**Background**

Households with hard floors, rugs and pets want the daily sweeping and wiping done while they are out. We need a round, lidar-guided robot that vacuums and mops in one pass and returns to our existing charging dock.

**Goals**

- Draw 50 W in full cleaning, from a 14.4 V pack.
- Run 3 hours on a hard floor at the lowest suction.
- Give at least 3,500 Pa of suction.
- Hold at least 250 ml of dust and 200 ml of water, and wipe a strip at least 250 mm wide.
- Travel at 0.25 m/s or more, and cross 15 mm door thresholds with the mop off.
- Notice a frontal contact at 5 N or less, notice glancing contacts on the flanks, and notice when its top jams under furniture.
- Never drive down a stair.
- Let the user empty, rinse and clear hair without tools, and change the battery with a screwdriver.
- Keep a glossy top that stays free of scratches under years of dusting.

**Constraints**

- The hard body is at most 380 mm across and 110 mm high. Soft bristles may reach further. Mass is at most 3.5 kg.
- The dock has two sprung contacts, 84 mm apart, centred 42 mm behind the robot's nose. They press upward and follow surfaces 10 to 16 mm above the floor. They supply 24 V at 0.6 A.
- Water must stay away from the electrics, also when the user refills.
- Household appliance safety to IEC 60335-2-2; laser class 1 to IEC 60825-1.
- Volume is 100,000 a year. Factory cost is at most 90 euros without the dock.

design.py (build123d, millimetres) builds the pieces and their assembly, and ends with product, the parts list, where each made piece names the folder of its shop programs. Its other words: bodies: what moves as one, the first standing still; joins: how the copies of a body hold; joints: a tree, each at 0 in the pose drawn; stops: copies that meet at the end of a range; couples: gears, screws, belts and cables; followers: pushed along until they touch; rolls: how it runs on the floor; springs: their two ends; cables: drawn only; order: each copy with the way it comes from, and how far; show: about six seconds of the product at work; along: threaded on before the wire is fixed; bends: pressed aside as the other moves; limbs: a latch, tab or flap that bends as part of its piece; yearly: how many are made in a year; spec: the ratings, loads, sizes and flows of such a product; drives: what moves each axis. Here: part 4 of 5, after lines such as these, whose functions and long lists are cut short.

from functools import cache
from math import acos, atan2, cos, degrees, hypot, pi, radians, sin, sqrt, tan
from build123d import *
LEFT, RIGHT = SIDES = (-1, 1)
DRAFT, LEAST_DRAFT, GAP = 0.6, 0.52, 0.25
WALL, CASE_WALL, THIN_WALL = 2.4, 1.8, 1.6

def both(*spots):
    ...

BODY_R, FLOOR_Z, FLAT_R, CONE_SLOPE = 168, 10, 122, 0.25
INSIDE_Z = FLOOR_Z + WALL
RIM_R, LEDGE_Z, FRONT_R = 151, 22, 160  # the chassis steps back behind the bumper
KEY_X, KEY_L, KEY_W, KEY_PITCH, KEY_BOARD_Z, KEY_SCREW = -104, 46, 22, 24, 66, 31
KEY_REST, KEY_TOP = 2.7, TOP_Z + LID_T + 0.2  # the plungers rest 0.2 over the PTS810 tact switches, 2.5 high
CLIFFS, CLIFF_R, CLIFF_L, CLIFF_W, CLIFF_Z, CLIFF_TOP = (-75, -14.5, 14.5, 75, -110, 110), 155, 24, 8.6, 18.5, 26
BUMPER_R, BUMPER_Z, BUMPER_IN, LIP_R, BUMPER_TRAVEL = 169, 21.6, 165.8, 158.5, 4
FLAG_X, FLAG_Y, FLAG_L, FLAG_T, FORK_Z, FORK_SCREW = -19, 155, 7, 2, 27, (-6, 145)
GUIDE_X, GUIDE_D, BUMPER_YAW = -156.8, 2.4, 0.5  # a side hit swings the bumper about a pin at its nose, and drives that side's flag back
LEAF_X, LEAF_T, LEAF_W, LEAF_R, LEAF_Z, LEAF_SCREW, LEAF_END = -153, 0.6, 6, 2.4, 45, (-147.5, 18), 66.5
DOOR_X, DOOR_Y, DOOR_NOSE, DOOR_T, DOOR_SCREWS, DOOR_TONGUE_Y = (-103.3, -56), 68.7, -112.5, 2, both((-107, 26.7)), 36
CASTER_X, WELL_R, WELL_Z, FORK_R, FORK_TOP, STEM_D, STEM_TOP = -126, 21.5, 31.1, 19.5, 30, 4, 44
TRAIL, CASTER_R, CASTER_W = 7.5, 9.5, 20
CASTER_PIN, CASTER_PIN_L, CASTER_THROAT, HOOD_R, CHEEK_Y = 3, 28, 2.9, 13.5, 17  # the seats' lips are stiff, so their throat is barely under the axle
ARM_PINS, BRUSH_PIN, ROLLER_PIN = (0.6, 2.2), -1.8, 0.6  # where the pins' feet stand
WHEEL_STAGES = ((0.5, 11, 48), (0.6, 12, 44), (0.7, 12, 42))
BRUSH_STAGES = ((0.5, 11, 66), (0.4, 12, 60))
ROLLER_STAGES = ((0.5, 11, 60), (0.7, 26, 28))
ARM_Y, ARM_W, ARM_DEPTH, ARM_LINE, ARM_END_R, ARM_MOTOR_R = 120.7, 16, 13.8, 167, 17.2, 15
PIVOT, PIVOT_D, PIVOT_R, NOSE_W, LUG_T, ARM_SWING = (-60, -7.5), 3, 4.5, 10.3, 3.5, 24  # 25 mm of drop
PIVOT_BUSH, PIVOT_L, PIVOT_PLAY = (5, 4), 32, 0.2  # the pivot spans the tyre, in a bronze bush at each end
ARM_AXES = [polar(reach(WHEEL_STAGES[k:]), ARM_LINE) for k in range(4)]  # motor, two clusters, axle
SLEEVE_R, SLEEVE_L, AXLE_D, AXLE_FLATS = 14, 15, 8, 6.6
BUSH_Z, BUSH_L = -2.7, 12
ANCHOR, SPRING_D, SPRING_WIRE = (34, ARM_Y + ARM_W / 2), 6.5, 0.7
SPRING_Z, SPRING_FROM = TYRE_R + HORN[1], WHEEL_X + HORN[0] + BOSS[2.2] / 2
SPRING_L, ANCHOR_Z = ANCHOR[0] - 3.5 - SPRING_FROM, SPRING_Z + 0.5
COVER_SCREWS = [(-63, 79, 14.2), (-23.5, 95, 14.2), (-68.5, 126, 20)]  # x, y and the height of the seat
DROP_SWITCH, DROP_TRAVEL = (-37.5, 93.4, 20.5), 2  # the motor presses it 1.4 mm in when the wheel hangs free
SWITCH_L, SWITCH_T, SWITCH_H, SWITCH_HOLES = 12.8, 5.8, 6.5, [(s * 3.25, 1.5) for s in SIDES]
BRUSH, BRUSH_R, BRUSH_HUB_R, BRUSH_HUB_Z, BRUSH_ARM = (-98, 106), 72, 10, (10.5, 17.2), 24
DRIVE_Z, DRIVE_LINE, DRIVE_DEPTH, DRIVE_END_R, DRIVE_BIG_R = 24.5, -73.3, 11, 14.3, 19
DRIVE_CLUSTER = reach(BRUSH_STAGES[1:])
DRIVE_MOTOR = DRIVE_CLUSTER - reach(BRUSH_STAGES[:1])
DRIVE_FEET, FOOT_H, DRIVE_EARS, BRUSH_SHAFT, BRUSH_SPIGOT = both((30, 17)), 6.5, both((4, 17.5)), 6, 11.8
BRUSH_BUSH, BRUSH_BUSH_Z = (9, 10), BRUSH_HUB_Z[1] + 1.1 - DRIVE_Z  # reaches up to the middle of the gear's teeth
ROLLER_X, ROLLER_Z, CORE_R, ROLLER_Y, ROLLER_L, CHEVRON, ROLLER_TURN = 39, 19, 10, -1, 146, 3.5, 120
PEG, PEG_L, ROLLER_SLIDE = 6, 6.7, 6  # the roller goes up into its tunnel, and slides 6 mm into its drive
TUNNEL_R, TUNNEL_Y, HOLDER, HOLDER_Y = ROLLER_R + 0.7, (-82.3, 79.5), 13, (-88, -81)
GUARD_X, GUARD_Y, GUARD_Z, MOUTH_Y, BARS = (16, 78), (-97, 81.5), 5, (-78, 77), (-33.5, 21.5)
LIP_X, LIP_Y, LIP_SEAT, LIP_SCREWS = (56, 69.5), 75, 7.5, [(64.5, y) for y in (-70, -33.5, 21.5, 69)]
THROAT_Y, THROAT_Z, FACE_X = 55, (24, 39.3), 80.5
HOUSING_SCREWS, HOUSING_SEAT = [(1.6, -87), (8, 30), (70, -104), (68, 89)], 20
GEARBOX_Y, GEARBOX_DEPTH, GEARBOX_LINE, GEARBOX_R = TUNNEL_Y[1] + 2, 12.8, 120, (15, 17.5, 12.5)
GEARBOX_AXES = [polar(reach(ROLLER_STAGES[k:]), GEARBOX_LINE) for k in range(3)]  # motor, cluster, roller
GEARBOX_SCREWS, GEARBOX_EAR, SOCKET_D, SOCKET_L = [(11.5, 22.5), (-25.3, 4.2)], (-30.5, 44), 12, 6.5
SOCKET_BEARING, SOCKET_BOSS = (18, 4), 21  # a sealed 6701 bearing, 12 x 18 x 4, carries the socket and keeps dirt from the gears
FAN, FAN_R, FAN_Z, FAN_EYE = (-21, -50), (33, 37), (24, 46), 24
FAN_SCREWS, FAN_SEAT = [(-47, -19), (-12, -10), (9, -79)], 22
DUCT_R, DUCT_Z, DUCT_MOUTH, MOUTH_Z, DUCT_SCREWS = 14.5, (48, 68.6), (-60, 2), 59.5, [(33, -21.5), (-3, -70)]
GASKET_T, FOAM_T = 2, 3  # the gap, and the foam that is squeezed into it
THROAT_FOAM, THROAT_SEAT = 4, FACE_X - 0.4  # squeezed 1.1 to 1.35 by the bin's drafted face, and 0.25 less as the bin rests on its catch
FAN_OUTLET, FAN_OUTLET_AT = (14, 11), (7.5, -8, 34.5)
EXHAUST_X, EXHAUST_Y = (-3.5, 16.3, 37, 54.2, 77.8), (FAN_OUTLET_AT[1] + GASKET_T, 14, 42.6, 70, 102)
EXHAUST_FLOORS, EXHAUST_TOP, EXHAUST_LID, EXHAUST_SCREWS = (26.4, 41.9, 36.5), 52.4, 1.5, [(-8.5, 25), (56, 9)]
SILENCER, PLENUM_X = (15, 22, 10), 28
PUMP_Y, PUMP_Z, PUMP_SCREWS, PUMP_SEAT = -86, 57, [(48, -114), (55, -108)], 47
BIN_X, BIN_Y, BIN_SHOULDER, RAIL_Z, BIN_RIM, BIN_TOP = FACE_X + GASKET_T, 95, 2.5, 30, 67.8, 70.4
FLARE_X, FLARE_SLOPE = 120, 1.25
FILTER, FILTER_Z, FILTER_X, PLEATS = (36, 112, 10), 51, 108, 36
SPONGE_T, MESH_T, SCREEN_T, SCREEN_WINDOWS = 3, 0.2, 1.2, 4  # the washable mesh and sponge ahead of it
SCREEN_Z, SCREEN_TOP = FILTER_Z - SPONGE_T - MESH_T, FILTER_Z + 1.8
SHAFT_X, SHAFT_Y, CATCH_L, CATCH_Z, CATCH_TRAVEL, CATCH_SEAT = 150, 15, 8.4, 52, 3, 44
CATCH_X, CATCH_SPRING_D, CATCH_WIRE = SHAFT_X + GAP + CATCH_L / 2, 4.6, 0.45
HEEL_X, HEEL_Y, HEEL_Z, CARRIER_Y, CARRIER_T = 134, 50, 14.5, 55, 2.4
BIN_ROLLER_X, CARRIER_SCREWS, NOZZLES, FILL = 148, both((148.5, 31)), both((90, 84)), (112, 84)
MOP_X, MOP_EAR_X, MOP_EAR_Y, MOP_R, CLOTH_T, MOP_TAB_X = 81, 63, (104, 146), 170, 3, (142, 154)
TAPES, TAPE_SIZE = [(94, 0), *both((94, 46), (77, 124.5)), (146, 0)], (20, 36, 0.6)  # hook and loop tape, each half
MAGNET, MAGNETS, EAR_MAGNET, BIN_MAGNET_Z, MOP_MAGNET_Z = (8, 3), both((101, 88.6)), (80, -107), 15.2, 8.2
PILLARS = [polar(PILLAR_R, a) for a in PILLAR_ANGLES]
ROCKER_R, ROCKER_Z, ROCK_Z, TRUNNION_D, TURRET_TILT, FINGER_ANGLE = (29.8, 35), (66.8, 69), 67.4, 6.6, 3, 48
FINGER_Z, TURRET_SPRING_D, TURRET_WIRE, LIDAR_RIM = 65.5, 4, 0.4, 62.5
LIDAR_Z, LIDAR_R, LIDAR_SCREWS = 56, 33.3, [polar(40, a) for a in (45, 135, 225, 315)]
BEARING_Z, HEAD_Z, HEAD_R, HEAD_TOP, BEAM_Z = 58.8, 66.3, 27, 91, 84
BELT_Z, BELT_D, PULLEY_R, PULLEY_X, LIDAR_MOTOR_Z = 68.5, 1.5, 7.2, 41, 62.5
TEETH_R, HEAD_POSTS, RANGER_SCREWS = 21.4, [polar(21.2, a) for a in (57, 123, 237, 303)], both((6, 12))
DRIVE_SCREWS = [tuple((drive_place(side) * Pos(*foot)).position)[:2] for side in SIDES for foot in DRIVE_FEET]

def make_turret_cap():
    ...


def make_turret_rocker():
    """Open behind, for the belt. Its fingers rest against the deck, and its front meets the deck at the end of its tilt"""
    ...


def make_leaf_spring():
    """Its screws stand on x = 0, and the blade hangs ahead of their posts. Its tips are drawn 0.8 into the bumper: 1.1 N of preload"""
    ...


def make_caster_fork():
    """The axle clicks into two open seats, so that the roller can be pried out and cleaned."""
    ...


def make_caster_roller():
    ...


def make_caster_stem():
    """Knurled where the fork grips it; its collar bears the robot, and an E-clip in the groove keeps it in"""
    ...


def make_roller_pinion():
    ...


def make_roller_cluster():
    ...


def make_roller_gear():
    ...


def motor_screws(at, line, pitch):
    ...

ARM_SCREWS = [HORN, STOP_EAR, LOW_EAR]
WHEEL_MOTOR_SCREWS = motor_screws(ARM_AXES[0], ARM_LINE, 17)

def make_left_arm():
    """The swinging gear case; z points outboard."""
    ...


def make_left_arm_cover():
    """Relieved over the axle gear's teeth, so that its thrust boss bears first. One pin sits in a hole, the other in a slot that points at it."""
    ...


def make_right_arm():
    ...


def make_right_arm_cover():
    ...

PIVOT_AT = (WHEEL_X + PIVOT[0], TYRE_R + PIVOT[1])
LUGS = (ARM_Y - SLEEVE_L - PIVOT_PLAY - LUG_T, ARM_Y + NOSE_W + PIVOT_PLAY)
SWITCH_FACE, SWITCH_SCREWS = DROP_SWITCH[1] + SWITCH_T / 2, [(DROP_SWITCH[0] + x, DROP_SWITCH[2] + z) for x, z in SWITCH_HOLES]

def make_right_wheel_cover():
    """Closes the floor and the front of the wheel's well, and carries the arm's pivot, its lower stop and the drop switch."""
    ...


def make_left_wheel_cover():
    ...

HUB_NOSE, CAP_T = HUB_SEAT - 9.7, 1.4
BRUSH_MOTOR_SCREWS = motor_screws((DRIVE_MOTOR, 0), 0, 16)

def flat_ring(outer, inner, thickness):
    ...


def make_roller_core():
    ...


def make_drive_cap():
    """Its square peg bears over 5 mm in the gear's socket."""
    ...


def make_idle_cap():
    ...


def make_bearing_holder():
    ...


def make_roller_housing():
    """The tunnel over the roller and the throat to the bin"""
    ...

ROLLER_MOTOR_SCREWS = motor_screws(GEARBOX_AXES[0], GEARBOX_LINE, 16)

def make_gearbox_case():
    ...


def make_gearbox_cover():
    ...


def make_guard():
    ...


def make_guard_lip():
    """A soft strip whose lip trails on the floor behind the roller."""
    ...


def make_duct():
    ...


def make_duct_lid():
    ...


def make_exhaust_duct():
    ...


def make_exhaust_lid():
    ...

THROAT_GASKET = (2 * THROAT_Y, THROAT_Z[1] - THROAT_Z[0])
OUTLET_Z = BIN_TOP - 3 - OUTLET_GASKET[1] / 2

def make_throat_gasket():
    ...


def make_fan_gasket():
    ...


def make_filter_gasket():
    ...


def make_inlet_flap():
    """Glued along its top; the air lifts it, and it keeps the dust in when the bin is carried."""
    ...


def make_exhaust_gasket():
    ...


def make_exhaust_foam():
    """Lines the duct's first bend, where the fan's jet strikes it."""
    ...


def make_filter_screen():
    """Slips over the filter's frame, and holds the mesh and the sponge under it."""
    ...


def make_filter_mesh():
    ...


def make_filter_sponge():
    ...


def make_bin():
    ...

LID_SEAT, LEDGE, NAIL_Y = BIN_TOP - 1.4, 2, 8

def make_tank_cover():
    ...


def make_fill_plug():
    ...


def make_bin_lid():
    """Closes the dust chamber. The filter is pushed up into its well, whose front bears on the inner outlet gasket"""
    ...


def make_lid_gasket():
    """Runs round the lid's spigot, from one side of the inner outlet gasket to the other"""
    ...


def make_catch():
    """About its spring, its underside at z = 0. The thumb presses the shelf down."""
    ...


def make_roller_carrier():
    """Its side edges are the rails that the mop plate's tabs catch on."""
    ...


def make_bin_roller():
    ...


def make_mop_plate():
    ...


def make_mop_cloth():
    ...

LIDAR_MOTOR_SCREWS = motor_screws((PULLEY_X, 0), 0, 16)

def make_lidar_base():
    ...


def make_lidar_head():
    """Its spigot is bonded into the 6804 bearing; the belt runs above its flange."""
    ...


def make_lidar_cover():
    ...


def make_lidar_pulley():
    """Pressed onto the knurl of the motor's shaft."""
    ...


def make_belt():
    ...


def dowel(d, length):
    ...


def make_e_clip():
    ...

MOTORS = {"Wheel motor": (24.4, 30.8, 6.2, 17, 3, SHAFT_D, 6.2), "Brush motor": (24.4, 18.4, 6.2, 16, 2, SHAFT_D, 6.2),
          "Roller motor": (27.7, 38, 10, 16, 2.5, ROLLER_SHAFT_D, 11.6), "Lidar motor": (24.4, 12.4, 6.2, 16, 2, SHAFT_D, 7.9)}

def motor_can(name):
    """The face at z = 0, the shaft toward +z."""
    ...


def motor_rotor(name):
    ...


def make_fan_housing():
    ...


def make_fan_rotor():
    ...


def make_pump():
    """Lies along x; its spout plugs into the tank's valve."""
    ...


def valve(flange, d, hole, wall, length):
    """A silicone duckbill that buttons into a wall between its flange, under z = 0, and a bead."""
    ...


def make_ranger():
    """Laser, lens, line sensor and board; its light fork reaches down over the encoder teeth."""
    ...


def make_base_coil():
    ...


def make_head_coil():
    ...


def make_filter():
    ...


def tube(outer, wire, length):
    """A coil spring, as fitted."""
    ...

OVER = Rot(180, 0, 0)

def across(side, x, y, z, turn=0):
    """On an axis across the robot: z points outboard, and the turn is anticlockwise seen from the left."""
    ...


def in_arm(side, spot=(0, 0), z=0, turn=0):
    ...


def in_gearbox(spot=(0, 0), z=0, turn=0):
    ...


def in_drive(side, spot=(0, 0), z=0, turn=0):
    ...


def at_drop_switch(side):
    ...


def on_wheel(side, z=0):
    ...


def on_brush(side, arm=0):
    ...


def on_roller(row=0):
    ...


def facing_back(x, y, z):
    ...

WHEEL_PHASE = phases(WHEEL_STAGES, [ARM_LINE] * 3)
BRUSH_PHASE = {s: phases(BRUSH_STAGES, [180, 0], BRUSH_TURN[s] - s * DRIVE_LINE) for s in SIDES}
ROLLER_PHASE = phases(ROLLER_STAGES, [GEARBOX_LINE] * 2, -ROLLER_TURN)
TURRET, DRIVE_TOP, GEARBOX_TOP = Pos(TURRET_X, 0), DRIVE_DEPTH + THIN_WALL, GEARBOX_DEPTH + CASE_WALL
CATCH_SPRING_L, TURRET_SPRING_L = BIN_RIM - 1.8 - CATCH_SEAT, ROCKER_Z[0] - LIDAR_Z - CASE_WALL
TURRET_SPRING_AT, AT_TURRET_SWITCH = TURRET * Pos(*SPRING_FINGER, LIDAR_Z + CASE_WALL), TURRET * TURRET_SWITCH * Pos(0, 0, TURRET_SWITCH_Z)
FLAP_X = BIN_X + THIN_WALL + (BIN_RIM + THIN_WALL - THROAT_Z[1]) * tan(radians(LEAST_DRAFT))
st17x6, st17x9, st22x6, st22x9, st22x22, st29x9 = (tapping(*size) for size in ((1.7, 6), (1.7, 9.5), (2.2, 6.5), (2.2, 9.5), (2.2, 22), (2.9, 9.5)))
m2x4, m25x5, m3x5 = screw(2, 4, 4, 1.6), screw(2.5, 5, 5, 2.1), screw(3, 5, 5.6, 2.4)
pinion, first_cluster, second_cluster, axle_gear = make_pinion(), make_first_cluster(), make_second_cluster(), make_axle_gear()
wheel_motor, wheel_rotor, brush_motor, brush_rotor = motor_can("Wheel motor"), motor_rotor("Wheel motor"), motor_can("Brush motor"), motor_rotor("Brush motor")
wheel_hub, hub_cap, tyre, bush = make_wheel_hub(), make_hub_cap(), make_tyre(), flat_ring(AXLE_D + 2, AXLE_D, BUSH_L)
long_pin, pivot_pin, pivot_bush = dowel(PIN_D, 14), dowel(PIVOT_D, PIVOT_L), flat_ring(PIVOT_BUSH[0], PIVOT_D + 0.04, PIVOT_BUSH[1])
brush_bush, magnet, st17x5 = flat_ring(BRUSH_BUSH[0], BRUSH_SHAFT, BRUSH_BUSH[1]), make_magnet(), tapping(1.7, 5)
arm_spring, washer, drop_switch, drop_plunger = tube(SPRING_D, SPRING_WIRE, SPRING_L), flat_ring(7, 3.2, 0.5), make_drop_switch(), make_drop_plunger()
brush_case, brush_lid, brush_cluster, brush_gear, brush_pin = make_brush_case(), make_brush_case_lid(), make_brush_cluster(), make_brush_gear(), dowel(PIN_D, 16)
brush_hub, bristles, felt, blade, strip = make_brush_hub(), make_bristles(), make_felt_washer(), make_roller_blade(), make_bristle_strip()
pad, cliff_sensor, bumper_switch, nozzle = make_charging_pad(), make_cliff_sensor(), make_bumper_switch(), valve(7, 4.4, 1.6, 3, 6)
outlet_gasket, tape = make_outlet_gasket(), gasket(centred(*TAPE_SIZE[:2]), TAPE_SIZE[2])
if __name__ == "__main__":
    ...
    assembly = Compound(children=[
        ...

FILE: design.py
        Pos(LEAF_SCREW[0], 0, LEAF_Z) * make_leaf_spring(),  # Leaf spring-1
        *[Pos(*spot, LEAF_Z + LEAF_T + 2) * st22x9 for spot in both(LEAF_SCREW)],  # Leaf screw
        Pos(FORK_SCREW[0], -FORK_SCREW[1], FORK_Z + 5) * OVER * bumper_switch,  # Bumper switch-1
        Pos(*FORK_SCREW, FORK_Z) * bumper_switch,  # Bumper switch-2
        *[Pos(*spot, FORK_Z + 5) * st22x9 for spot in both(FORK_SCREW)],  # Switch screw

        Pos(CASTER_X, 0) * make_caster_fork(),  # Caster fork-1
        across(RIGHT, CASTER_X + TRAIL, 0, CASTER_R) * make_caster_roller(),  # Caster roller-1
        across(RIGHT, CASTER_X + TRAIL, -CASTER_PIN_L / 2, CASTER_R) * dowel(CASTER_PIN, CASTER_PIN_L),  # Caster axle-1
        Pos(CASTER_X, 0, FORK_TOP) * make_caster_stem(),  # Caster stem-1
        Pos(CASTER_X, 0, STEM_TOP + 0.25) * make_e_clip(),  # Stem clip-1

        make_left_wheel_cover(),  # Left wheel cover-1
        make_right_wheel_cover(),  # Right wheel cover-1
        *[Pos(x, s * y, z - 1.6) * OVER * st22x6 for s in SIDES for x, y, z in COVER_SCREWS],  # Wheel cover screw
        *[at_drop_switch(s) * drop_switch for s in SIDES],  # Drop switch
        *[at_drop_switch(s) * drop_plunger for s in SIDES],  # Drop plunger
        *[across(s, x, SWITCH_FACE - SWITCH_T, z) * OVER * st17x9 for s in SIDES for x, z in SWITCH_SCREWS],  # Drop screw
        *[across(s, PIVOT_AT[0], LUGS[1] + LUG_T - PIVOT_L, PIVOT_AT[1]) * pivot_pin for s in SIDES],  # Pivot pin
        *[in_arm(s, PIVOT, z) * pivot_bush for s in SIDES for z in (-SLEEVE_L, NOSE_W - PIVOT_BUSH[1])],  # Pivot bush
        in_arm(LEFT) * make_left_arm(),  # Left arm-1
        in_arm(RIGHT) * make_right_arm(),  # Right arm-1
        in_arm(LEFT) * make_left_arm_cover(),  # Left arm cover-1
        in_arm(RIGHT) * make_right_arm_cover(),  # Right arm cover-1
        *[in_arm(s, spot, ARM_DEPTH + 1) * st22x6 for s in SIDES for spot in ARM_SCREWS],  # Arm screw
        *[in_arm(s, ARM_AXES[0], 0, ARM_LINE) * wheel_motor for s in SIDES],  # Wheel motor
        *[in_arm(s, ARM_AXES[0], 0, WHEEL_PHASE[0]) * wheel_rotor for s in SIDES],  # Wheel motor rotor
        *[in_arm(s, spot, CASE_WALL) * m3x5 for s in SIDES for spot in WHEEL_MOTOR_SCREWS],  # Wheel motor screw
        *[in_arm(s, ARM_AXES[0], 2.2, WHEEL_PHASE[0]) * pinion for s in SIDES],  # Pinion
        *[in_arm(s, spot, foot) * long_pin for s in SIDES for spot, foot in zip(ARM_AXES[1:3], ARM_PINS)],  # Arm pin
        *[in_arm(s, ARM_AXES[1], 0, WHEEL_PHASE[1]) * first_cluster for s in SIDES],  # First cluster gear
        *[in_arm(s, ARM_AXES[2], 0, WHEEL_PHASE[2]) * second_cluster for s in SIDES],  # Second cluster gear
        *[in_arm(s) * axle_gear for s in SIDES],  # Axle gear
        *[in_arm(s, z=BUSH_Z) * bush for s in SIDES],  # Axle bush
        *[on_wheel(s) * wheel_hub for s in SIDES],  # Wheel hub
        *[on_wheel(s) * tyre for s in SIDES],  # Tyre
        *[on_wheel(s, HUB_NOSE - CAP_T) * OVER * st29x9 for s in SIDES],  # Hub screw
        *[on_wheel(s) * hub_cap for s in SIDES],  # Hub cap
        *[facing_back(SPRING_FROM, s * ANCHOR[1], SPRING_Z) * arm_spring for s in SIDES],  # Arm spring
        *[Pos(*spot, ANCHOR_Z) * washer for spot in both(ANCHOR)],  # Anchor washer
        *[Pos(*spot, ANCHOR_Z + 0.5) * st29x9 for spot in both(ANCHOR)],  # Anchor screw

        *[in_drive(s) * brush_case for s in SIDES],  # Brush gear case
        *[in_drive(s) * brush_lid for s in SIDES],  # Brush gear lid
        *[in_drive(s, spot, DRIVE_TOP) * st22x6 for s in SIDES for spot in DRIVE_EARS],  # Brush lid screw
        *[Pos(*spot, DRIVE_Z - 2) * OVER * st22x6 for spot in DRIVE_SCREWS],  # Brush drive screw
        *[in_drive(s, (DRIVE_MOTOR, 0), DRIVE_TOP) * OVER * brush_motor for s in SIDES],  # Brush motor
        *[in_drive(s, (DRIVE_MOTOR, 0), DRIVE_TOP, BRUSH_PHASE[s][0]) * OVER * brush_rotor for s in SIDES],  # Brush motor rotor
        *[in_drive(s, spot, DRIVE_DEPTH) * OVER * m2x4 for s in SIDES for spot in BRUSH_MOTOR_SCREWS],  # Brush motor screw
        *[in_drive(s, (DRIVE_MOTOR, 0), 6.4, BRUSH_PHASE[s][0]) * pinion for s in SIDES],  # Pinion
        *[in_drive(s, (DRIVE_CLUSTER, 0), BRUSH_PIN) * brush_pin for s in SIDES],  # Brush pin
        *[in_drive(s, z=BRUSH_BUSH_Z) * brush_bush for s in SIDES],  # Brush bush
        *[in_drive(s, (DRIVE_CLUSTER, 0), 0, BRUSH_PHASE[s][1]) * brush_cluster for s in SIDES],  # Brush cluster gear
        *[in_drive(s, turn=BRUSH_PHASE[s][2]) * brush_gear for s in SIDES],  # Brush gear
        *[on_brush(s) * Pos(0, 0, BRUSH_HUB_Z[1]) * felt for s in SIDES],  # Felt washer
        *[on_brush(s) * brush_hub for s in SIDES],  # Brush hub
        *[on_brush(s, arm) * bristles for s in SIDES for arm in range(3)],  # Bristle bundle

        make_roller_housing(),  # Roller housing-1
        *[Pos(*spot, HOUSING_SEAT + 2) * st29x9 for spot in HOUSING_SCREWS],  # Housing screw
        on_roller() * make_roller_core(),  # Roller core-1
        *[on_roller(row) * blade for row in (0, 2, 4)],  # Roller blade
        *[on_roller(row) * strip for row in (1, 3, 5)],  # Bristle strip
        across(RIGHT, ROLLER_X, ROLLER_L / 2 + ROLLER_Y, ROLLER_Z, -ROLLER_TURN) * make_drive_cap(),  # Drive cap-1
        across(LEFT, ROLLER_X, ROLLER_L / 2 - ROLLER_Y, ROLLER_Z, -ROLLER_TURN) * make_idle_cap(),  # Idle cap-1
        across(LEFT, ROLLER_X, 1 - HOLDER_Y[1], ROLLER_Z) * flat_ring(5.6, 4, 4),  # Roller bearing inner ring-1
        across(LEFT, ROLLER_X, 1 - HOLDER_Y[1], ROLLER_Z) * flat_ring(9, 5.95, 4),  # Roller bearing outer ring-1
        across(LEFT, ROLLER_X, -HOLDER_Y[1], ROLLER_Z) * make_bearing_holder(),  # Bearing holder-1
        in_gearbox() * make_gearbox_case(),  # Roller gear case-1
        in_gearbox() * make_gearbox_cover(),  # Roller gear cover-1
        *[in_gearbox(spot, GEARBOX_TOP) * st22x22 for spot in GEARBOX_SCREWS],  # Gear case screw
        in_gearbox(GEARBOX_EAR, GEARBOX_TOP) * st22x6,  # Gear cover screw-1

        in_gearbox(GEARBOX_AXES[0], 0, GEARBOX_LINE) * motor_can("Roller motor"),  # Roller motor-1
        in_gearbox(GEARBOX_AXES[0], 0, ROLLER_PHASE[0]) * motor_rotor("Roller motor"),  # Roller motor rotor-1
        *[in_gearbox(spot, CASE_WALL) * m25x5 for spot in ROLLER_MOTOR_SCREWS],  # Roller motor screw
        in_gearbox(GEARBOX_AXES[0], 7.6, ROLLER_PHASE[0]) * make_roller_pinion(),  # Roller pinion-1
        in_gearbox(GEARBOX_AXES[1], ROLLER_PIN) * long_pin,  # Roller pin-1
        in_gearbox(GEARBOX_AXES[1], 0, ROLLER_PHASE[1]) * make_roller_cluster(),  # Roller cluster gear-1
        in_gearbox(turn=ROLLER_PHASE[2]) * make_roller_gear(),  # Roller gear-1
        in_gearbox(z=CASE_WALL - SOCKET_BEARING[1]) * flat_ring(SOCKET_D + 2, SOCKET_D, SOCKET_BEARING[1]),  # Drive bearing inner ring-1
        in_gearbox(z=CASE_WALL - SOCKET_BEARING[1]) * flat_ring(SOCKET_BEARING[0], SOCKET_D + 2.3, SOCKET_BEARING[1]),  # Drive bearing outer ring-1
        make_guard(),  # Roller guard-1
        make_guard_lip(),  # Guard lip-1
        *[Pos(*spot, LIP_SEAT - 1.2) * OVER * st17x6 for spot in LIP_SCREWS],  # Lip screw

        Pos(*FAN) * make_fan_housing(),  # Fan-1
        Pos(*FAN) * make_fan_rotor(),  # Fan impeller-1
        *[Pos(*spot, FAN_Z[0] + 0.5) * st29x9 for spot in FAN_SCREWS],  # Fan screw
        Pos(*FAN, FAN_Z[1]) * make_fan_gasket(),  # Fan gasket-1
        make_exhaust_duct(),  # Exhaust duct-1
        make_exhaust_lid(),  # Exhaust lid-1
        *[Pos(*spot, EXHAUST_TOP) * st22x6 for spot in EXHAUST_SCREWS],  # Exhaust screw
        across(RIGHT, FAN_OUTLET_AT[0], EXHAUST_Y[0] + 0.1 - FOAM_T, FAN_OUTLET_AT[2]) * make_exhaust_gasket(),  # Exhaust gasket-1
        across(RIGHT, sum(EXHAUST_X[:2]) / 2, EXHAUST_Y[2] - THIN_WALL - SILENCER[2], EXHAUST_TOP - 1.5 - SILENCER[1] / 2) * make_exhaust_foam(),  # Exhaust foam-1
        make_duct(),  # Air duct-1
        make_duct_lid(),  # Duct lid-1
        *[Pos(*spot, DUCT_Z[0] + CASE_WALL) * st22x6 for spot in DUCT_SCREWS],  # Duct screw
        facing_back(THROAT_SEAT, 0, sum(THROAT_Z) / 2) * make_throat_gasket(),  # Throat gasket-1
        facing_back(FACE_X, sum(DUCT_MOUTH) / 2, OUTLET_Z) * outlet_gasket,  # Outlet gasket-1
        make_pump(),  # Air pump-1
        *[Pos(*spot, PUMP_SEAT + 2.6) * st29x9 for spot in PUMP_SCREWS],  # Pump screw

        make_bin(),  # Bin-1
        make_tank_cover(),  # Tank cover-1
        make_fill_plug(),  # Fill plug-1
        make_bin_lid(),  # Bin lid-1
        Pos(FILTER_X, 0, FILTER_Z) * make_filter(),  # Filter-1
        Pos(FILTER_X, 0, FILTER_Z + 2.5) * make_filter_gasket(),  # Filter gasket-1
        Pos(FILTER_X, 0) * make_filter_screen(),  # Filter screen-1
        Pos(FILTER_X, 0, SCREEN_Z) * make_filter_mesh(),  # Filter mesh-1
        Pos(FILTER_X, 0, SCREEN_Z + MESH_T) * make_filter_sponge(),  # Filter sponge-1
        *[Pos(*spot, BIN_MAGNET_Z) * magnet for spot in MAGNETS],  # Bin magnet
        *[Pos(*spot, MOP_MAGNET_Z) * magnet for spot in (*MAGNETS, EAR_MAGNET)],  # Mop magnet
        Pos(0, 0, LID_SEAT - FOAM_T) * make_lid_gasket(),  # Lid gasket-1
        facing_back(BIN_X + THIN_WALL + 0.05, sum(DUCT_MOUTH) / 2, OUTLET_Z) * outlet_gasket,  # Outlet gasket-2
        facing_back(FLAP_X, 0, THROAT_Z[1]) * Rot(-LEAST_DRAFT, 0, 0) * make_inlet_flap(),  # Inlet flap-1
        facing_back(BIN_X + 0.05, PUMP_Y, PUMP_Z) * valve(10, 7.5, 3, 1.8, 9),  # Air valve-1
        *[Pos(*spot, FLOOR_Z + 3) * OVER * nozzle for spot in NOZZLES],  # Water nozzle
        Pos(CATCH_X, 0, CATCH_Z) * make_catch(),  # Catch-1
        Pos(CATCH_X, 0, CATCH_SEAT) * tube(CATCH_SPRING_D, CATCH_WIRE, CATCH_SPRING_L),  # Catch spring-1
        make_roller_carrier(),  # Roller carrier-1
        *[Pos(*spot, HEEL_Z - 1.1) * OVER * st22x6 for spot in CARRIER_SCREWS],  # Carrier screw
        across(RIGHT, BIN_ROLLER_X, -3, HEEL_Z) * make_bin_roller(),  # Bin roller-1
        across(RIGHT, BIN_ROLLER_X, -7, HEEL_Z) * long_pin,  # Bin roller pin-1
        make_mop_plate(),  # Mop plate-1
        *[Pos(*spot, CLOTH_T + TAPE_SIZE[2]) * tape for spot in TAPES],  # Hook tape
        *[Pos(*spot, CLOTH_T) * tape for spot in TAPES],  # Loop tape
        make_mop_cloth(),  # Mop cloth-1

        TURRET * make_turret_cap(),  # Turret cap-1
        TURRET * make_turret_rocker(),  # Turret rocker-1
        *[TURRET * Pos(*spot, ROCKER_Z[0]) * OVER * st22x9 for spot in PILLARS],  # Cap screw
        TURRET_SPRING_AT * tube(TURRET_SPRING_D, TURRET_WIRE, TURRET_SPRING_L),  # Turret spring-1
        AT_TURRET_SWITCH * drop_switch,  # Turret switch-1
        AT_TURRET_SWITCH * drop_plunger,  # Turret plunger-1
        TURRET * make_lidar_base(),  # Lidar base-1
        *[TURRET * Pos(*spot, LIDAR_Z) * OVER * st22x6 for spot in LIDAR_SCREWS],  # Lidar screw
        TURRET * Pos(0, 0, BEARING_Z) * flat_ring(32, 24.3, 7),  # Lidar bearing outer ring-1
        TURRET * Pos(0, 0, BEARING_Z) * flat_ring(23.8, 20, 7),  # Lidar bearing inner ring-1
        TURRET * make_lidar_head(),  # Lidar head-1
        TURRET * make_ranger(),  # Range finder-1
        *[TURRET * Pos(*spot, 76) * st22x6 for spot in RANGER_SCREWS],  # Range finder screw
        TURRET * make_lidar_cover(),  # Lidar cover-1
        *[TURRET * Pos(*spot, HEAD_TOP + THIN_WALL) * st22x6 for spot in HEAD_POSTS],  # Lidar cover screw
        TURRET * make_base_coil(),  # Base coil-1
        TURRET * make_head_coil(),  # Head coil-1
        TURRET * Pos(PULLEY_X, 0, LIDAR_MOTOR_Z) * motor_can("Lidar motor"),  # Lidar motor-1
        TURRET * Pos(PULLEY_X, 0, LIDAR_MOTOR_Z) * motor_rotor("Lidar motor"),  # Lidar motor rotor-1
        *[TURRET * Pos(*spot, LIDAR_MOTOR_Z + THIN_WALL) * m2x4 for spot in LIDAR_MOTOR_SCREWS],  # Lidar motor screw
        TURRET * Pos(PULLEY_X, 0, BELT_Z) * make_lidar_pulley(),  # Lidar pulley-1
        TURRET * Pos(0, 0, BELT_Z) * make_belt(),  # Lidar belt-1
    ])


# The product

BLACK, GLOSS, SMOKE, GREY, IVORY, BLUE = "#242426 plastic", "#151517 plastic", "#6b6a66 plastic", "#7d7d7f plastic", "#e8e4d8 plastic", "#1f64b4 plastic"
ACETAL = "acetal (POM)"
NAMES = {LEFT: "left", RIGHT: "right"}
UP, DOWN, AHEAD, BEHIND, ACROSS = [0, 0, 1], [0, 0, -1], [-1, 0, 0], [1, 0, 0], [0, 1, 0]


def made(material, finish, *names, **more):
    return {name: {"folder": name.lower().replace(" ", "_"), "material": material, "finish": finish, **more} for name in names}


def standard(size, *names, **more):
    return {name: {"bought": size, **more} for name in names}


def unit(name, bought, finish, grams, material="ABS", **more):
    return {name: {"bought": bought, "finish": finish, "material": material, "grams": grams, **more}}


def motor_unit(name, bought, grams):
    pitch, thread = MOTORS[name][3:5]
    holes = [{"male": False, "d": thread, "pitch": {2: 0.4, 2.5: 0.45, 3: 0.5}[thread], "from": [*spot, 0], "to": [*spot, -3.5]}
             for spot in motor_screws((0, 0), 0, pitch)]
    return {**unit(name, bought, "zinc steel", grams[0], "steel DC01", threads=holes), **unit(f"{name} rotor", bought, "steel", grams[1], "steel C45")}


def copies(name, count, start=0):
    return [f"{name}-{start + k + 1}" for k in range(count)]


def of(side, name, count=1, start=0):
    """The copies of a piece on one side."""
    return copies(name, count, start + count * (side == RIGHT))


def one(side, name, start=0):
    return of(side, name, 1, start)[0]


def handed(side, name):
    return f"{NAMES[side].capitalize()} {name}-1"


def put(what, way=None, travel=0, **more):
    return {"put": [what] if isinstance(what, str) else what, **({"from": way, "travel": travel} if way else {}), **more}


def group(name, *steps):
    return {"group": name, "steps": list(steps)}


def hinge(name, on, place, axis, **more):
    return {"name": name, "type": "hinge", "on": on, "moves": name, "at": list(place.position), "axis": axis, **more}


def meshes(joints, gears, stages):
    """Each shaft of a train follows the next, the motor first."""
    return [{"follows": joints[k], "drive": joints[k + 1], "ratio": -wheel / small, "between": gears[k:k + 2]}
            for k, (_, small, wheel) in enumerate(stages)]


def drive(joint, motor, rotor, rated, peak, rpm):
    return {"joint": joint, "by": [motor, rotor], "rated": rated, "peak": peak, "speed": 6 * rpm}


pieces = {
    **made("ABS", BLACK, "Chassis", "Battery door", "Bumper strip", "Left wheel cover", "Right wheel cover", "Left arm", "Right arm", "Brush gear lid",
           "Roller housing", "Roller guard", "Roller core", "Air duct", "Duct lid", "Exhaust duct", "Exhaust lid", "Filter screen", "Mop plate",
           "Turret rocker", "Lidar base", "Lidar head", "Lidar cover", "Wheel hub", "Hub cap",
           "Drive cap", "Idle cap", "Bearing holder"),
    **made("ABS", GLOSS, "Top shell", "Bumper"),
    **made("PC", GLOSS, "Turret cap"),
    **made("ABS", SMOKE, "Bin", "Tank cover", "Bin lid", "Roller carrier"),
    **made("acrylic", "#0c0c0e plastic", "Bumper window"),
    **made(ACETAL, BLACK, "Caster fork", "Caster roller", "Bin roller", "Catch", "Lidar pulley"),
    **made(ACETAL, IVORY, "First cluster gear", "Axle gear", "Brush gear", "Roller gear"),
    **made("PA6", IVORY, "Second cluster gear", "Brush cluster gear", "Roller cluster gear"),
    **made("PA6", BLACK, "Left arm cover", "Right arm cover", "Brush gear case", "Roller gear case", "Roller gear cover"),
    **made("PA6", GREY, "Brush hub"),
    **made("TPE", "#48494a plastic", "Tyre", "Guard lip"),
    **made("TPE", BLUE, "Roller blade"),
    **made("silicone", "#4b4b4e plastic", "Keypad", "Fill plug"),
    **made("brass C360", "brass", "Pinion", "Roller pinion"),
    **made("cold-heading steel C10C", "zinc steel", "Caster stem"),
    **made("brass C260", "nickel", "Charging pad", set=True),
    **made("stainless spring steel 301", "stainless steel", "Leaf spring", flexible=True),
    **made("spring steel", "steel", "Arm spring"),
    **made("stainless steel 304", "stainless steel", "Catch spring", "Turret spring"),
    **made("foam", "#1b1b1b plastic", "Throat gasket", "Outlet gasket", "Fan gasket", "Filter gasket", "Lid gasket", "Exhaust gasket",
           "Exhaust foam", "Filter sponge", "Battery pad"),
    **made("fabric", "#d8d8d8 plastic", "Filter mesh"),
    **made("rubber NBR", "black rubber", "Inlet flap"),
    **made("felt", "#303030 plastic", "Felt washer"),
    **made("fabric", "#6db3e0 plastic", "Mop cloth"),
    **made("FR4", "#1f7a3a plastic", "Main board", "Key board"),
    **standard("TAPPING 2.9x9.5", "Shell screw", "Door screw", "Hub screw", "Anchor screw", "Housing screw", "Fan screw", "Pump screw"),
    **standard("TAPPING 2.2x6.5", "Board screw", "Bay sensor screw", "Exhaust screw", "Wall sensor screw", "Wheel cover screw", "Arm screw",
               "Brush lid screw", "Brush drive screw", "Gear cover screw", "Duct screw", "Carrier screw",
               "Lidar screw", "Range finder screw", "Lidar cover screw", "Connector screw"),
    **standard("TAPPING 2.2x9.5", "Leaf screw", "Switch screw", "Cap screw"),
    **standard("TAPPING 2.2x22", "Gear case screw"),
    **standard("TAPPING 1.7x9.5", "Drop screw"),
    **standard("TAPPING 1.7x6", "Strip screw", "Lip screw", "Cliff screw", finish="blackened steel"),
    **standard("TAPPING 1.7x5", "Key board screw"),
    **standard("ISO7045 M3x5", "Wheel motor screw"),  # all motor screws have a locking patch
    **standard("ISO7045 M2.5x5", "Roller motor screw"),
    **standard("ISO7045 M2x4", "Brush motor screw", "Lidar motor screw"),
    **standard("ISO7089 M3", "Anchor washer"),
    **standard("DIN6799 3.2", "Stem clip"),
    **standard("ISO2338 2x14", "Roller pin", "Bin roller pin"),
    **standard("ISO2338 2x16", "Brush pin"),
    **standard("ISO2338 3x28", "Caster axle"),
    **standard("MAGNET 8x3", "Bin magnet", "Mop magnet"),  # those in the tank are potted in epoxy
    **standard("BEARING 684", "Roller bearing inner ring", "Roller bearing outer ring"),
    **standard("BEARING 6804", "Lidar bearing inner ring", "Lidar bearing outer ring"),
    **motor_unit("Wheel motor", "DC motor RS-370, 12 V 5 W, flatted shaft, with Hall encoder", (40, 18)),
    **motor_unit("Brush motor", "DC motor RF-310, 12 V 1.5 W, flatted shaft", (22, 9)),
    **motor_unit("Roller motor", "DC motor RS-385, 12 V 12 W, flatted shaft", (52, 24)),
    **motor_unit("Lidar motor", "DC motor RF-300, 5 V 0.5 W, knurled shaft", (16, 6)),
    **unit("Fan", "brushless suction fan motor 14.4 V 30 W, 4000 Pa", "#d9d9d4 plastic", 85),
    **unit("Fan impeller", "brushless suction fan motor 14.4 V 30 W, 4000 Pa", IVORY, 45),
    **unit("Battery pack", "lithium-ion pack 14.4 V 5200 mAh, 8 x 18650, with protection board and thermistor", "#2f6fc0 plastic", 400, "PVC"),
    **unit("Battery connector", "panel connector, 3 poles at 3 mm, 8.5 A, keyed and latched", IVORY, 3, "PA6"),
    **unit("Air pump", "diaphragm air pump 5 V 2 W on a rubber bracket", "#c9c9c4 plastic", 42),
    **unit("Speaker", "speaker 28 mm, 8 ohm 1 W", "zinc steel", 8),
    **unit("Cliff sensor", "infrared reflex sensor module 3.3 V", GLOSS, 3, "PC"),
    **unit("Wall sensor", "infrared distance sensor module 3.3 V", GLOSS, 4, "PC"),
    **unit("Dock receiver", "twin infrared receiver module 38 kHz 3.3 V", GLOSS, 5, "PC"),
    **unit("Bumper switch", "slotted light barrier 3.3 V, 6 mm gap", BLACK, 1.5, "PC"),
    **unit("Bay sensor", "twin Hall switch module 3.3 V, omnipolar 3 mT", "#1f7a3a plastic", 1, "FR4"),
    **unit("Turret switch", "microswitch 30 V 0.1 A", BLACK, 0.9),
    **unit("Turret plunger", "microswitch 30 V 0.1 A", IVORY, 0.1),
    **unit("Drop switch", "microswitch 30 V 0.1 A", BLACK, 0.9),
    **unit("Drop plunger", "microswitch 30 V 0.1 A", IVORY, 0.1),
    **unit("Range finder", "laser triangulation module 5 V, class 1, with light fork", "#23402c plastic", 24),
    **unit("Base coil", "rotary power coil 5 V, tuned to 110 kHz by its capacitor, with infrared receiver", "copper", 6, "copper"),
    **unit("Head coil", "pick-up coil with rectifier, 5 V, and infrared sender", "copper", 6, "copper"),
    **unit("Lidar belt", "O-ring belt 58 x 1.5", "black rubber", 0.4, "rubber NBR"),  # stretched by 9%
    **unit("Pivot pin", "steel pin 3 x 32 with one knurled end", "steel", 1.8, "steel C45"),
    **unit("Arm pin", "steel pin 2 x 14 with one knurled end", "steel", 0.35, "steel C45"),
    **unit("Pivot bush", "sintered bronze bush 3 x 5 x 4", "bronze", 0.35, "sintered bronze"),
    **unit("Brush bush", "sintered bronze bush 6 x 9 x 10", "bronze", 2.4, "sintered bronze"),
    **unit("Drive bearing inner ring", "sealed ball bearing 6701-2RS, 12 x 18 x 4", "steel", 1.2, "bearing steel 100Cr6"),
    **unit("Drive bearing outer ring", "sealed ball bearing 6701-2RS, 12 x 18 x 4", "steel", 1.9, "bearing steel 100Cr6"),
    **unit("Axle bush", "sintered bronze bush 8 x 10 x 12", "bronze", 2.3, "sintered bronze"),
    **unit("Glass lid", "toughened glass 2 mm, black on the back", "#0b0b0d plastic", 360, "glass"),
    **unit("Filter", "pleated filter H12 in an ABS frame, 112 x 36 x 10", "#f2f2f0 plastic", 15),
    **unit("Air valve", "duckbill valve 7 mm", "#d8d8d8 plastic", 0.4, "silicone"),
    **unit("Water nozzle", "duckbill valve 4 mm", "#d8d8d8 plastic", 0.2, "silicone"),
    **unit("Bristle bundle", "bundle of nylon bristles 0.15 mm", GREY, 0.6, "PA6", flexible=True),
    **unit("Bristle strip", "nylon strip brush, T back", "#101010 plastic", 3, "PA6", flexible=True),
    **unit("Hook tape", "hook and loop tape 20 mm", BLACK, 0.4, "fabric"),
    **unit("Loop tape", "hook and loop tape 20 mm", BLACK, 0.3, "fabric"),
}

HOOK_TAPES, LOOP_TAPES = (copies(name, len(TAPES)) for name in ("Hook tape", "Loop tape"))
bodies = {
    "frame": ["Chassis-1"],
    "bumper": ["Bumper-1", "Bumper window-1", "Bumper strip-1", *copies("Strip screw", 7)],
    "caster": ["Caster fork-1", "Caster axle-1", "Caster stem-1", "Stem clip-1"],
    "caster roller": ["Caster roller-1"],
    "roller": ["Roller core-1", *copies("Roller blade", 3), *copies("Bristle strip", 3), "Drive cap-1",
               "Idle cap-1", "Roller bearing inner ring-1", "Roller gear-1", "Drive bearing inner ring-1"],
    "roller cluster": ["Roller cluster gear-1"],
    "roller motor": ["Roller motor rotor-1", "Roller pinion-1"],
    "fan": ["Fan impeller-1"],
    "lidar": ["Lidar head-1", "Lidar bearing inner ring-1", "Range finder-1", *copies("Range finder screw", 2),
              "Lidar cover-1", *copies("Lidar cover screw", 4), "Head coil-1"],
    "lidar motor": ["Lidar motor rotor-1", "Lidar pulley-1"],
    "turret": ["Turret cap-1", "Turret rocker-1", *copies("Cap screw", len(PILLARS))],
    "turret switch": ["Turret plunger-1"],
    "bin": ["Bin-1", "Tank cover-1", "Fill plug-1", "Bin lid-1", "Filter-1", "Filter gasket-1", "Lid gasket-1", "Outlet gasket-2", "Inlet flap-1",
            "Air valve-1", *copies("Water nozzle", 2), "Catch spring-1", "Roller carrier-1", *copies("Carrier screw", 2),
            "Filter screen-1", "Filter mesh-1", "Filter sponge-1", *copies("Bin magnet", 2), "Bin roller pin-1",
            "Mop plate-1", *copies("Mop magnet", 3), *HOOK_TAPES, *LOOP_TAPES, "Mop cloth-1"],
    "catch": ["Catch-1"],
    "bin roller": ["Bin roller-1"],
}
joins = [
    ["Glass lid-1", "Top shell-1", "glue"], ["Bumper window-1", "Bumper-1", "glue"], ["Speaker-1", "Chassis-1", "glue"],
    *[[pad_copy, "Chassis-1", "stake"] for pad_copy in copies("Charging pad", 2)],  # by folded tabs
    ["Caster stem-1", "Caster fork-1", "press"], ["Caster axle-1", "Caster fork-1", "snap"], ["Stem clip-1", "Caster stem-1", "snap"],
    ["Drive cap-1", "Roller core-1", "glue"], ["Idle cap-1", "Roller core-1", "glue"], ["Roller bearing inner ring-1", "Idle cap-1", "glue"],
    ["Roller bearing outer ring-1", "Bearing holder-1", "glue"], ["Roller pin-1", "Roller gear case-1", "press"],
    ["Drive bearing outer ring-1", "Roller gear case-1", "press"], ["Roller gear-1", "Drive bearing inner ring-1", "press"],
    ["Battery pad-1", "Battery door-1", "glue"], ["Turret switch-1", "Lidar base-1", "glue"],
    ["Roller pinion-1", "Roller motor rotor-1", "glue"], ["Roller guard-1", "Chassis-1", "snap"],
    ["Duct lid-1", "Air duct-1", "weld"], ["Fan gasket-1", "Fan-1", "glue"], ["Exhaust lid-1", "Exhaust duct-1", "weld"],
    ["Exhaust foam-1", "Exhaust duct-1", "glue"], ["Exhaust gasket-1", "Exhaust duct-1", "glue"],
    ["Throat gasket-1", "Roller housing-1", "glue"], ["Outlet gasket-1", "Air duct-1", "glue"],
    ["Tank cover-1", "Bin-1", "weld"], ["Fill plug-1", "Tank cover-1", "press"], ["Bin lid-1", "Tank cover-1", "snap"],
    ["Filter mesh-1", "Filter screen-1", "glue"], ["Filter screen-1", "Filter-1", "press"],
    *[[magnet_copy, "Bin-1", "glue"] for magnet_copy in copies("Bin magnet", 2)],
    *[[magnet_copy, "Mop plate-1", "glue"] for magnet_copy in copies("Mop magnet", 3)],
    ["Lid gasket-1", "Bin lid-1", "glue"], ["Air valve-1", "Bin-1", "press"],
    *[[valve_copy, "Bin-1", "press"] for valve_copy in copies("Water nozzle", 2)],
    ["Filter gasket-1", "Filter-1", "glue"], ["Filter gasket-1", "Bin lid-1", "press"], ["Outlet gasket-2", "Bin-1", "glue"],
    ["Inlet flap-1", "Bin-1", "glue"], ["Mop plate-1", "Roller carrier-1", "snap"],
    *[[hooks, "Mop plate-1", "glue"] for hooks in HOOK_TAPES], *[[loops, "Mop cloth-1", "sew"] for loops in LOOP_TAPES],
    ["Lidar bearing outer ring-1", "Lidar base-1", "glue"], ["Lidar bearing inner ring-1", "Lidar head-1", "glue"],
    ["Base coil-1", "Lidar base-1", "glue"], ["Head coil-1", "Lidar head-1", "glue"],
    ["Lidar pulley-1", "Lidar motor rotor-1", "press"],
]
joints = [
    {"name": "bumper", "type": "turn-slide", "on": "frame", "moves": "bumper", "at": [GUIDE_X, 0, LEDGE_Z + 1], "axis": BEHIND, "about": UP,
     "range": {"slide": [0, BUMPER_TRAVEL], "turn": [-BUMPER_YAW, BUMPER_YAW]}, "after": {"bumper.slide": BUMPER_TRAVEL / 2}},
    hinge("turret", "frame", TURRET * Pos(0, 0, ROCK_Z), ACROSS, range=[0, TURRET_TILT]),
    {"name": "turret switch", "type": "slide", "on": "frame", "moves": "turret switch",
     "at": list((AT_TURRET_SWITCH * Pos(0, 0, 6)).position), "axis": DOWN, "range": [0, DROP_TRAVEL]},
    hinge("caster", "frame", Pos(CASTER_X, 0, WELL_Z), UP),
    hinge("caster roller", "caster", Pos(CASTER_X + TRAIL, 0, CASTER_R), ACROSS),
    hinge("roller", "frame", on_roller(), ACROSS),
    hinge("roller cluster", "frame", in_gearbox(GEARBOX_AXES[1], 6), ACROSS),
    hinge("roller motor", "frame", in_gearbox(GEARBOX_AXES[0]), ACROSS),
    hinge("fan", "frame", Pos(*FAN, FAN_Z[0]), UP),
    hinge("lidar", "frame", TURRET * Pos(0, 0, BEARING_Z), UP),
    hinge("lidar motor", "frame", TURRET * Pos(PULLEY_X, 0, LIDAR_MOTOR_Z), UP),
    {"name": "bin", "type": "slide", "on": "frame", "moves": "bin", "at": [FLARE_X, 0, RAIL_Z], "axis": BEHIND,
     "range": [0, 100], "comes_out": True, "after": {"catch": CATCH_TRAVEL}},
    {"name": "catch", "type": "slide", "on": "bin", "moves": "catch", "at": [CATCH_X, 0, CATCH_Z], "axis": DOWN, "range": [0, CATCH_TRAVEL]},
    hinge("bin roller", "bin", Pos(BIN_ROLLER_X, 0, HEEL_Z), ACROSS),
]
stops = [{"joint": "bumper.slide", "at": at, "between": ["Bumper strip-1", "Chassis-1"]} for at in (0, BUMPER_TRAVEL)]
stops += [{"joint": "turret", "at": 0, "between": ["Turret rocker-1", "Top shell-1"]}]
stops += [{"joint": "turret switch", "at": at, "between": ["Turret plunger-1", "Turret switch-1"]} for at in (0, DROP_TRAVEL)]
stops += [{"joint": "catch", "at": 0, "between": ["Catch-1", "Tank cover-1"]}, {"joint": "catch", "at": CATCH_TRAVEL, "between": ["Catch-1", "Bin-1"]}]
couples = [*meshes(["roller motor", "roller cluster", "roller"], ["Roller pinion-1", "Roller cluster gear-1", "Roller gear-1"], ROLLER_STAGES),
           {"follows": "lidar motor", "drive": "lidar", "between": ["Lidar pulley-1", "Lidar head-1"], "belt": "Lidar belt-1"}]
springs = [{"copy": "Catch spring-1", "from": ["bin", [CATCH_X, 0, CATCH_SEAT]], "to": ["catch", [CATCH_X, 0, CATCH_SEAT + CATCH_SPRING_L]]},
           {"copy": "Turret spring-1", "from": ["frame", list(TURRET_SPRING_AT.position)],
            "to": ["turret", list((TURRET_SPRING_AT * Pos(0, 0, TURRET_SPRING_L)).position)]}]
drives = [drive("roller", "Roller motor-1", "Roller motor rotor-1", 0.055, 0.12, 1200),
          drive("lidar", "Lidar motor-1", "Lidar motor rotor-1", 0.002, 0.006, 300),
          drive("fan", "Fan-1", "Fan impeller-1", 0.011, 0.02, 22000)]
limbs = [{"name": f"{name} key", "of": "Keypad-1", "box": [[s * KEY_PITCH / 2 - 7, -7, 1], [s * KEY_PITCH / 2 + 7, 7, 10]],
          "at": [KEY_X + s * KEY_PITCH / 2, -7, KEY_TOP - 0.9], "axis": AHEAD, "range": [0, 4]}
         for s, name in zip(SIDES, ("home", "start"))]
limbs += [{"name": "flap", "of": "Inlet flap-1", "box": [[-THROAT_Y - 3, -THROAT_GASKET[1] - 3, -1], [THROAT_Y + 3, 0, 2]],
           "at": [FLAP_X + 0.25, 0, THROAT_Z[1]], "axis": [0, -1, 0], "range": [0, 70]}]
followers = [{"joint": "turret switch", "between": ["Turret plunger-1", "Turret rocker-1"], "toward": -1}]
bends, modules = [["Leaf spring-1", "Bumper-1"]], []

for s, side in NAMES.items():
    out, inward, arm, cover = [0, s, 0], [0, -s, 0], handed(s, "arm"), handed(s, "wheel cover")
    wheel_train = [f"{side} {name}" for name in ("wheel motor", "first cluster", "second cluster", "wheel")]
    brush_train = [f"{side} {name}" for name in ("brush motor", "brush cluster", "brush")]
    bodies.update({
        f"{side} arm": [arm, handed(s, "arm cover"), *of(s, "Arm screw", 3), one(s, "Wheel motor"),
                        *of(s, "Wheel motor screw", 2), *of(s, "Arm pin", 2), one(s, "Axle bush"), *of(s, "Pivot bush", 2)],
        f"{side} drop switch": of(s, "Drop plunger"),
        wheel_train[0]: [one(s, "Wheel motor rotor"), one(s, "Pinion")],
        wheel_train[1]: of(s, "First cluster gear"),
        wheel_train[2]: of(s, "Second cluster gear"),
        wheel_train[3]: [one(s, name) for name in ("Axle gear", "Wheel hub", "Tyre", "Hub screw", "Hub cap")],
        brush_train[0]: [one(s, "Brush motor rotor"), one(s, "Pinion", 2)],
        brush_train[1]: of(s, "Brush cluster gear"),
        brush_train[2]: [one(s, "Brush gear"), one(s, "Felt washer"), one(s, "Brush hub"), *of(s, "Bristle bundle", 3)],
    })
    joins += [[one(s, "Pinion"), one(s, "Wheel motor rotor"), "glue"], [one(s, "Axle bush"), arm, "press"],
              [one(s, "Tyre"), one(s, "Wheel hub"), "press"], [one(s, "Pivot pin"), cover, "press"],
              *[[part, arm, "press"] for part in (*of(s, "Arm pin", 2), *of(s, "Pivot bush", 2))],
              *[[one(s, part), one(s, "Brush gear case"), "press"] for part in ("Brush pin", "Brush bush")],
              [one(s, "Pinion", 2), one(s, "Brush motor rotor"), "glue"], [one(s, "Brush hub"), one(s, "Brush gear"), "snap"],
              *[[bundle, one(s, "Brush hub"), "weld"] for bundle in of(s, "Bristle bundle", 3)]]
    # An arm stays on its stop up to 8 N of traction, against the rated 4.9 N: the robot's weight gives 570 N mm, the spring 350, and traction 27 a newton
    joints += [hinge(f"{side} arm", "frame", in_arm(s, PIVOT, NOSE_W / 2), ACROSS, range=[0, ARM_SWING], holds_by="load", lifted=True),
               {"name": f"{side} drop switch", "type": "slide", "on": "frame", "moves": f"{side} drop switch",
                "at": list((at_drop_switch(s) * Pos(0, 0, 6)).position), "axis": DOWN, "range": [0, DROP_TRAVEL]},
               *[hinge(name, f"{side} arm", in_arm(s, axis, 5), ACROSS) for name, axis in zip(wheel_train, ARM_AXES)],
               *[hinge(name, "frame", in_drive(s, (x, 0), 4), UP) for name, x in zip(brush_train, (DRIVE_MOTOR, DRIVE_CLUSTER, 0))]]
    stops += [{"joint": f"{side} arm", "at": 0, "between": [arm, "Top shell-1"]}, {"joint": f"{side} arm", "at": ARM_SWING, "between": [arm, cover]}]
    stops += [{"joint": f"{side} drop switch", "at": at, "between": [one(s, "Drop plunger"), one(s, "Drop switch")]} for at in (0, DROP_TRAVEL)]
    followers += [{"joint": f"{side} drop switch", "between": [one(s, "Drop plunger"), one(s, "Wheel motor")], "toward": -1}]
    bends += [[bundle, one(s, "Tyre")] for bundle in of(s, "Bristle bundle", 3)]
    couples += [*meshes(wheel_train, [one(s, name) for name in ("Pinion", "First cluster gear", "Second cluster gear", "Axle gear")], WHEEL_STAGES),
                *meshes(brush_train, [one(s, "Pinion", 2), one(s, "Brush cluster gear"), one(s, "Brush gear")], BRUSH_STAGES)]
    springs += [{"copy": one(s, "Arm spring"), "from": [f"{side} arm", [SPRING_FROM, s * ANCHOR[1], SPRING_Z]],
                 "to": ["frame", [SPRING_FROM + SPRING_L, s * ANCHOR[1], SPRING_Z]]}]
    drives += [drive(wheel_train[3], one(s, "Wheel motor"), one(s, "Wheel motor rotor"), 0.17, 0.55, 83),
               drive(brush_train[2], one(s, "Brush motor"), one(s, "Brush motor rotor"), 0.03, 0.11, 170)]
    modules += [
        group(f"{side} wheel", put(one(s, "Wheel hub")), put(one(s, "Tyre"), out, 22)),
        group(f"{side} arm", put(arm), put(one(s, "Axle bush"), inward, 16), put(of(s, "Arm pin", 2), out, 20),
              *[put(bush_copy, way, 8) for bush_copy, way in zip(of(s, "Pivot bush", 2), (inward, out))],
              put([one(s, "Wheel motor"), one(s, "Wheel motor rotor")], inward, 26),
              put(of(s, "Wheel motor screw", 2), out, 20), put(one(s, "Pinion"), out, 16), put(one(s, "First cluster gear"), out, 18),
              put(one(s, "Second cluster gear"), out, 14), put(one(s, "Axle gear"), out, 30),
              put(handed(s, "arm cover"), out, 10), put(of(s, "Arm screw", 3), out, 12),
              put(f"@{side} wheel", inward, 36), put(one(s, "Hub cap"), inward, 10), put(one(s, "Hub screw"), inward, 20)),
        group(f"{side} wheel module", put(cover), put([one(s, "Drop switch"), one(s, "Drop plunger")], UP, 16),
              put(of(s, "Drop screw", 2), inward, 30), put(f"@{side} arm", UP, 50), put(one(s, "Pivot pin"), out, 38)),
        group(f"{side} brush motor", put([one(s, "Brush motor"), one(s, "Brush motor rotor")]), put(one(s, "Brush gear lid"), DOWN, 10),
              put(of(s, "Brush motor screw", 2), DOWN, 10), put(one(s, "Pinion", 2), DOWN, 8)),
        group(f"{side} brush drive", put(one(s, "Brush gear case")), put(one(s, "Brush bush"), UP, 20), put(one(s, "Brush pin"), UP, 16),
              put(one(s, "Brush gear"), UP, 28), put(one(s, "Brush cluster gear"), UP, 14),
              put(f"@{side} brush motor", UP, 12), put(of(s, "Brush lid screw", 2), UP, 30)),
        group(f"{side} brush", put(one(s, "Brush hub")), put(of(s, "Bristle bundle", 3), UP, 20)),
    ]

order = [
    *modules,
    group("caster roller", put("Caster roller-1"), put("Caster axle-1", ACROSS, 26)),
    group("caster", put("Caster fork-1"), put("Caster stem-1", UP, 12), put("@caster roller", DOWN, 24)),
    group("roller bearing", put("Bearing holder-1"), put(["Roller bearing outer ring-1", "Roller bearing inner ring-1"], ACROSS, 8)),

    group("roller", put("Roller core-1"), put(copies("Roller blade", 3), ACROSS, 150), put(copies("Bristle strip", 3), ACROSS, 150),
          put("Drive cap-1", ACROSS, 16), put("Idle cap-1", [0, -1, 0], 16),
          put("@roller bearing", [0, -1, 0], 10)),
    group("roller motor", put(["Roller motor-1", "Roller motor rotor-1"]), put("Roller pinion-1", ACROSS, 8)),
    group("roller drive", put("Roller gear case-1"), put("Roller pin-1", ACROSS, 18), put("@roller motor", [0, -1, 0], 16),
          put(["Drive bearing outer ring-1", "Drive bearing inner ring-1"], ACROSS, 18),
          put(copies("Roller motor screw", 2), ACROSS, 20), put("Roller gear-1", ACROSS, 24),
          put("Roller cluster gear-1", ACROSS, 16), put("Roller gear cover-1", ACROSS, 6), put("Gear cover screw-1", ACROSS, 10)),
    group("roller unit", put("Roller housing-1"), put("@roller drive", ACROSS, 44), put(copies("Gear case screw", 2), ACROSS, 26)),
    group("guard", put("Roller guard-1"), put("Guard lip-1", DOWN, 8), put(copies("Lip screw", 4), DOWN, 10)),
    group("duct", put("Air duct-1"), put("Duct lid-1", UP, 5)),
    group("exhaust", put("Exhaust duct-1"), put("Exhaust foam-1", UP, 26), put("Exhaust lid-1", UP, 5), put("Exhaust gasket-1", [0, -1, 0], 6)),
    group("door", put("Battery door-1"), put("Battery pad-1", UP, 6)),
    group("fan", put(["Fan-1", "Fan impeller-1"]), put("Fan gasket-1", UP, 6)),
    group("lidar head", put("Lidar head-1"), put("Head coil-1", UP, 36), put("Range finder-1", UP, 34), put(copies("Range finder screw", 2), UP, 26),
          put("Lidar cover-1", UP, 26), put(copies("Lidar cover screw", 4), UP, 10)),
    group("lidar", put("Lidar base-1"), put(["Lidar bearing outer ring-1", "Lidar bearing inner ring-1"], UP, 12),
          put("Base coil-1", UP, 14), put(["Lidar motor-1", "Lidar motor rotor-1"], DOWN, 18),
          put(copies("Lidar motor screw", 2), UP, 12), put("Lidar pulley-1", UP, 8), put("Turret spring-1", UP, 14),
          put(["Turret switch-1", "Turret plunger-1"], UP, 14), put("@lidar head", UP, 14),
          put("Lidar belt-1", in_place="wound")),  # the belt is stretched over head and pulley
    group("top", put("Top shell-1"), put("Glass lid-1", UP, 10), put("Turret cap-1", UP, 14), put("Turret rocker-1", DOWN, 48),
          put(copies("Cap screw", len(PILLARS)), DOWN, 56), put("@lidar", DOWN, 70), put(copies("Lidar screw", 4), DOWN, 40),
          put("Keypad-1", DOWN, 52), put("Key board-1", DOWN, 44), put(copies("Key board screw", 2), DOWN, 50)),
    group("bumper", put("Bumper-1"), put("Bumper window-1", AHEAD, 175)),
    group("bin roller", put("Bin roller-1"), put("Bin roller pin-1", ACROSS, 14)),
    group("cloth", put("Mop cloth-1"), *[put(list(pair), UP, 5) for pair in zip(LOOP_TAPES, HOOK_TAPES)]),
    group("screen", put("Filter screen-1"), put("Filter mesh-1", UP, 8), put("Filter sponge-1", UP, 8)),
    group("filter", put("Filter-1"), put("Filter gasket-1", UP, 10), put("@screen", DOWN, 6)),
    group("bin lid", put("Bin lid-1"), put("Lid gasket-1", DOWN, 20), put("@filter", DOWN, 12)),
    group("bin", put("Bin-1"), put("Air valve-1", AHEAD, 12), put(copies("Water nozzle", 2), UP, 64), put(copies("Bin magnet", 2), UP, 56),
          put("Inlet flap-1", path=[[6, 0, 0], [0, 0, 50]]), put("Catch spring-1", UP, 28), put("Catch-1", UP, 20),
          put("Tank cover-1", UP, 14), put("Fill plug-1", UP, 8), put("Outlet gasket-2", path=[[6, 0, 0], [0, 0, 16]]),
          put("@bin lid", UP, 28), put("@bin roller", DOWN, 12), put("Roller carrier-1", DOWN, 10),
          put(copies("Carrier screw", 2), DOWN, 12)),
    group("mop", put("Mop plate-1"), put(copies("Mop magnet", 3), UP, 12), put("@cloth", DOWN, 6)),
    put("Chassis-1"), put(copies("Charging pad", 2), DOWN, 14), put(copies("Cliff sensor", len(CLIFFS)), UP, 56),
    put(copies("Cliff screw", len(CLIFFS)), UP, 52), put("Speaker-1", UP, 56),
    put("Bay sensor-1", UP, 52), put("Bay sensor screw-1", UP, 56), put("Battery connector-1", UP, 44), put("Connector screw-1", UP, 26),
    put("@caster", DOWN, 46), put("Stem clip-1", path=[[-7, 0, 0], [0, 0, 30]]),
    put("@roller unit", UP, 70), put(copies("Housing screw", 4), UP, 62), put("Throat gasket-1", BEHIND, 95),
    *[step for s, side in NAMES.items() for step in (put(f"@{side} wheel module", path=[[0, 0, -16], [0, -s, 0], [0, 0, -54]]),
                                                     put(of(s, "Wheel cover screw", 3), DOWN, 26), put(f"@{side} brush drive", UP, 62),
                                                     put(of(s, "Brush drive screw", 2), DOWN, 30))],
    put(copies("Arm spring", 2), UP, 12), put(copies("Anchor washer", 2), UP, 8), put(copies("Anchor screw", 2), UP, 16),
    put("@fan", UP, 60), put(copies("Fan screw", 3), UP, 60), put("@duct", UP, 26), put(copies("Duct screw", 2), UP, 32),
    put("@exhaust", UP, 48), put(copies("Exhaust screw", 2), UP, 28),
    put("Outlet gasket-1", BEHIND, 95), put("Air pump-1", UP, 28), put(copies("Pump screw", 2), UP, 34),
    put(copies("Bumper switch", 2), UP, 46), put(copies("Switch screw", 2), UP, 52), put("Wall sensor-1", UP, 34), put("Wall sensor screw-1", UP, 40),
    put("Leaf spring-1", UP, 38), put("Dock receiver-1", UP, 28), put(copies("Leaf screw", 2), UP, 36),
    put("Main board-1", UP, 16), put(copies("Board screw", 5), UP, 20),
    put("@bin", BEHIND, 115), put("@top", UP, 50), put(copies("Shell screw", 10), DOWN, 66),
    put("@bumper", AHEAD, 190), put("Bumper strip-1", DOWN, 36), put(copies("Strip screw", 7), DOWN, 30),
    put("Battery pack-1", DOWN, 52), put("@door", turn={"at": [DOOR_X[1], 0, FLOOR_Z], "axis": ACROSS, "angle": -25},
                                         path=[[-0.7, 0, 0], [0, 0, -20]]), put(copies("Door screw", 2), DOWN, 26),
    put("@roller", path=[[0, -ROLLER_SLIDE, 0], [0, 0, -45]]),
    put("@guard", turn={"at": [GUARD_X[1], 0, INSIDE_Z], "axis": ACROSS, "angle": -5}, path=[[-1.1, 0, 0], [0, 0, -18]]),
    put(copies("Felt washer", 2), DOWN, 20),
    *[put(f"@{side} brush", DOWN, 20) for side in NAMES.values()],
    put("@mop", DOWN, 20),
]


def lead(d, colour, *way, starts_on="frame", ends_on="frame"):
    """A cable: its first place and direction, the places on its way, and its last place and direction."""
    (first, leaving), *between, (last, arriving) = way
    spots = [Vector(*spot) for spot in (first, *between, last)]
    ways = [Vector(*leaving), *[(b - a).normalized() + (c - b).normalized() for a, b, c in zip(spots, spots[1:], spots[2:])], Vector(*arriving)]
    on = [starts_on, *[ends_on] * (len(spots) - 1)]
    return {"d": d, "finish": f"{colour} plastic", "through": [[body, [round(v, 1) for v in spot], [round(v, 3) for v in way.normalized()]]
                                                               for body, spot, way in zip(on, spots, ways)]}
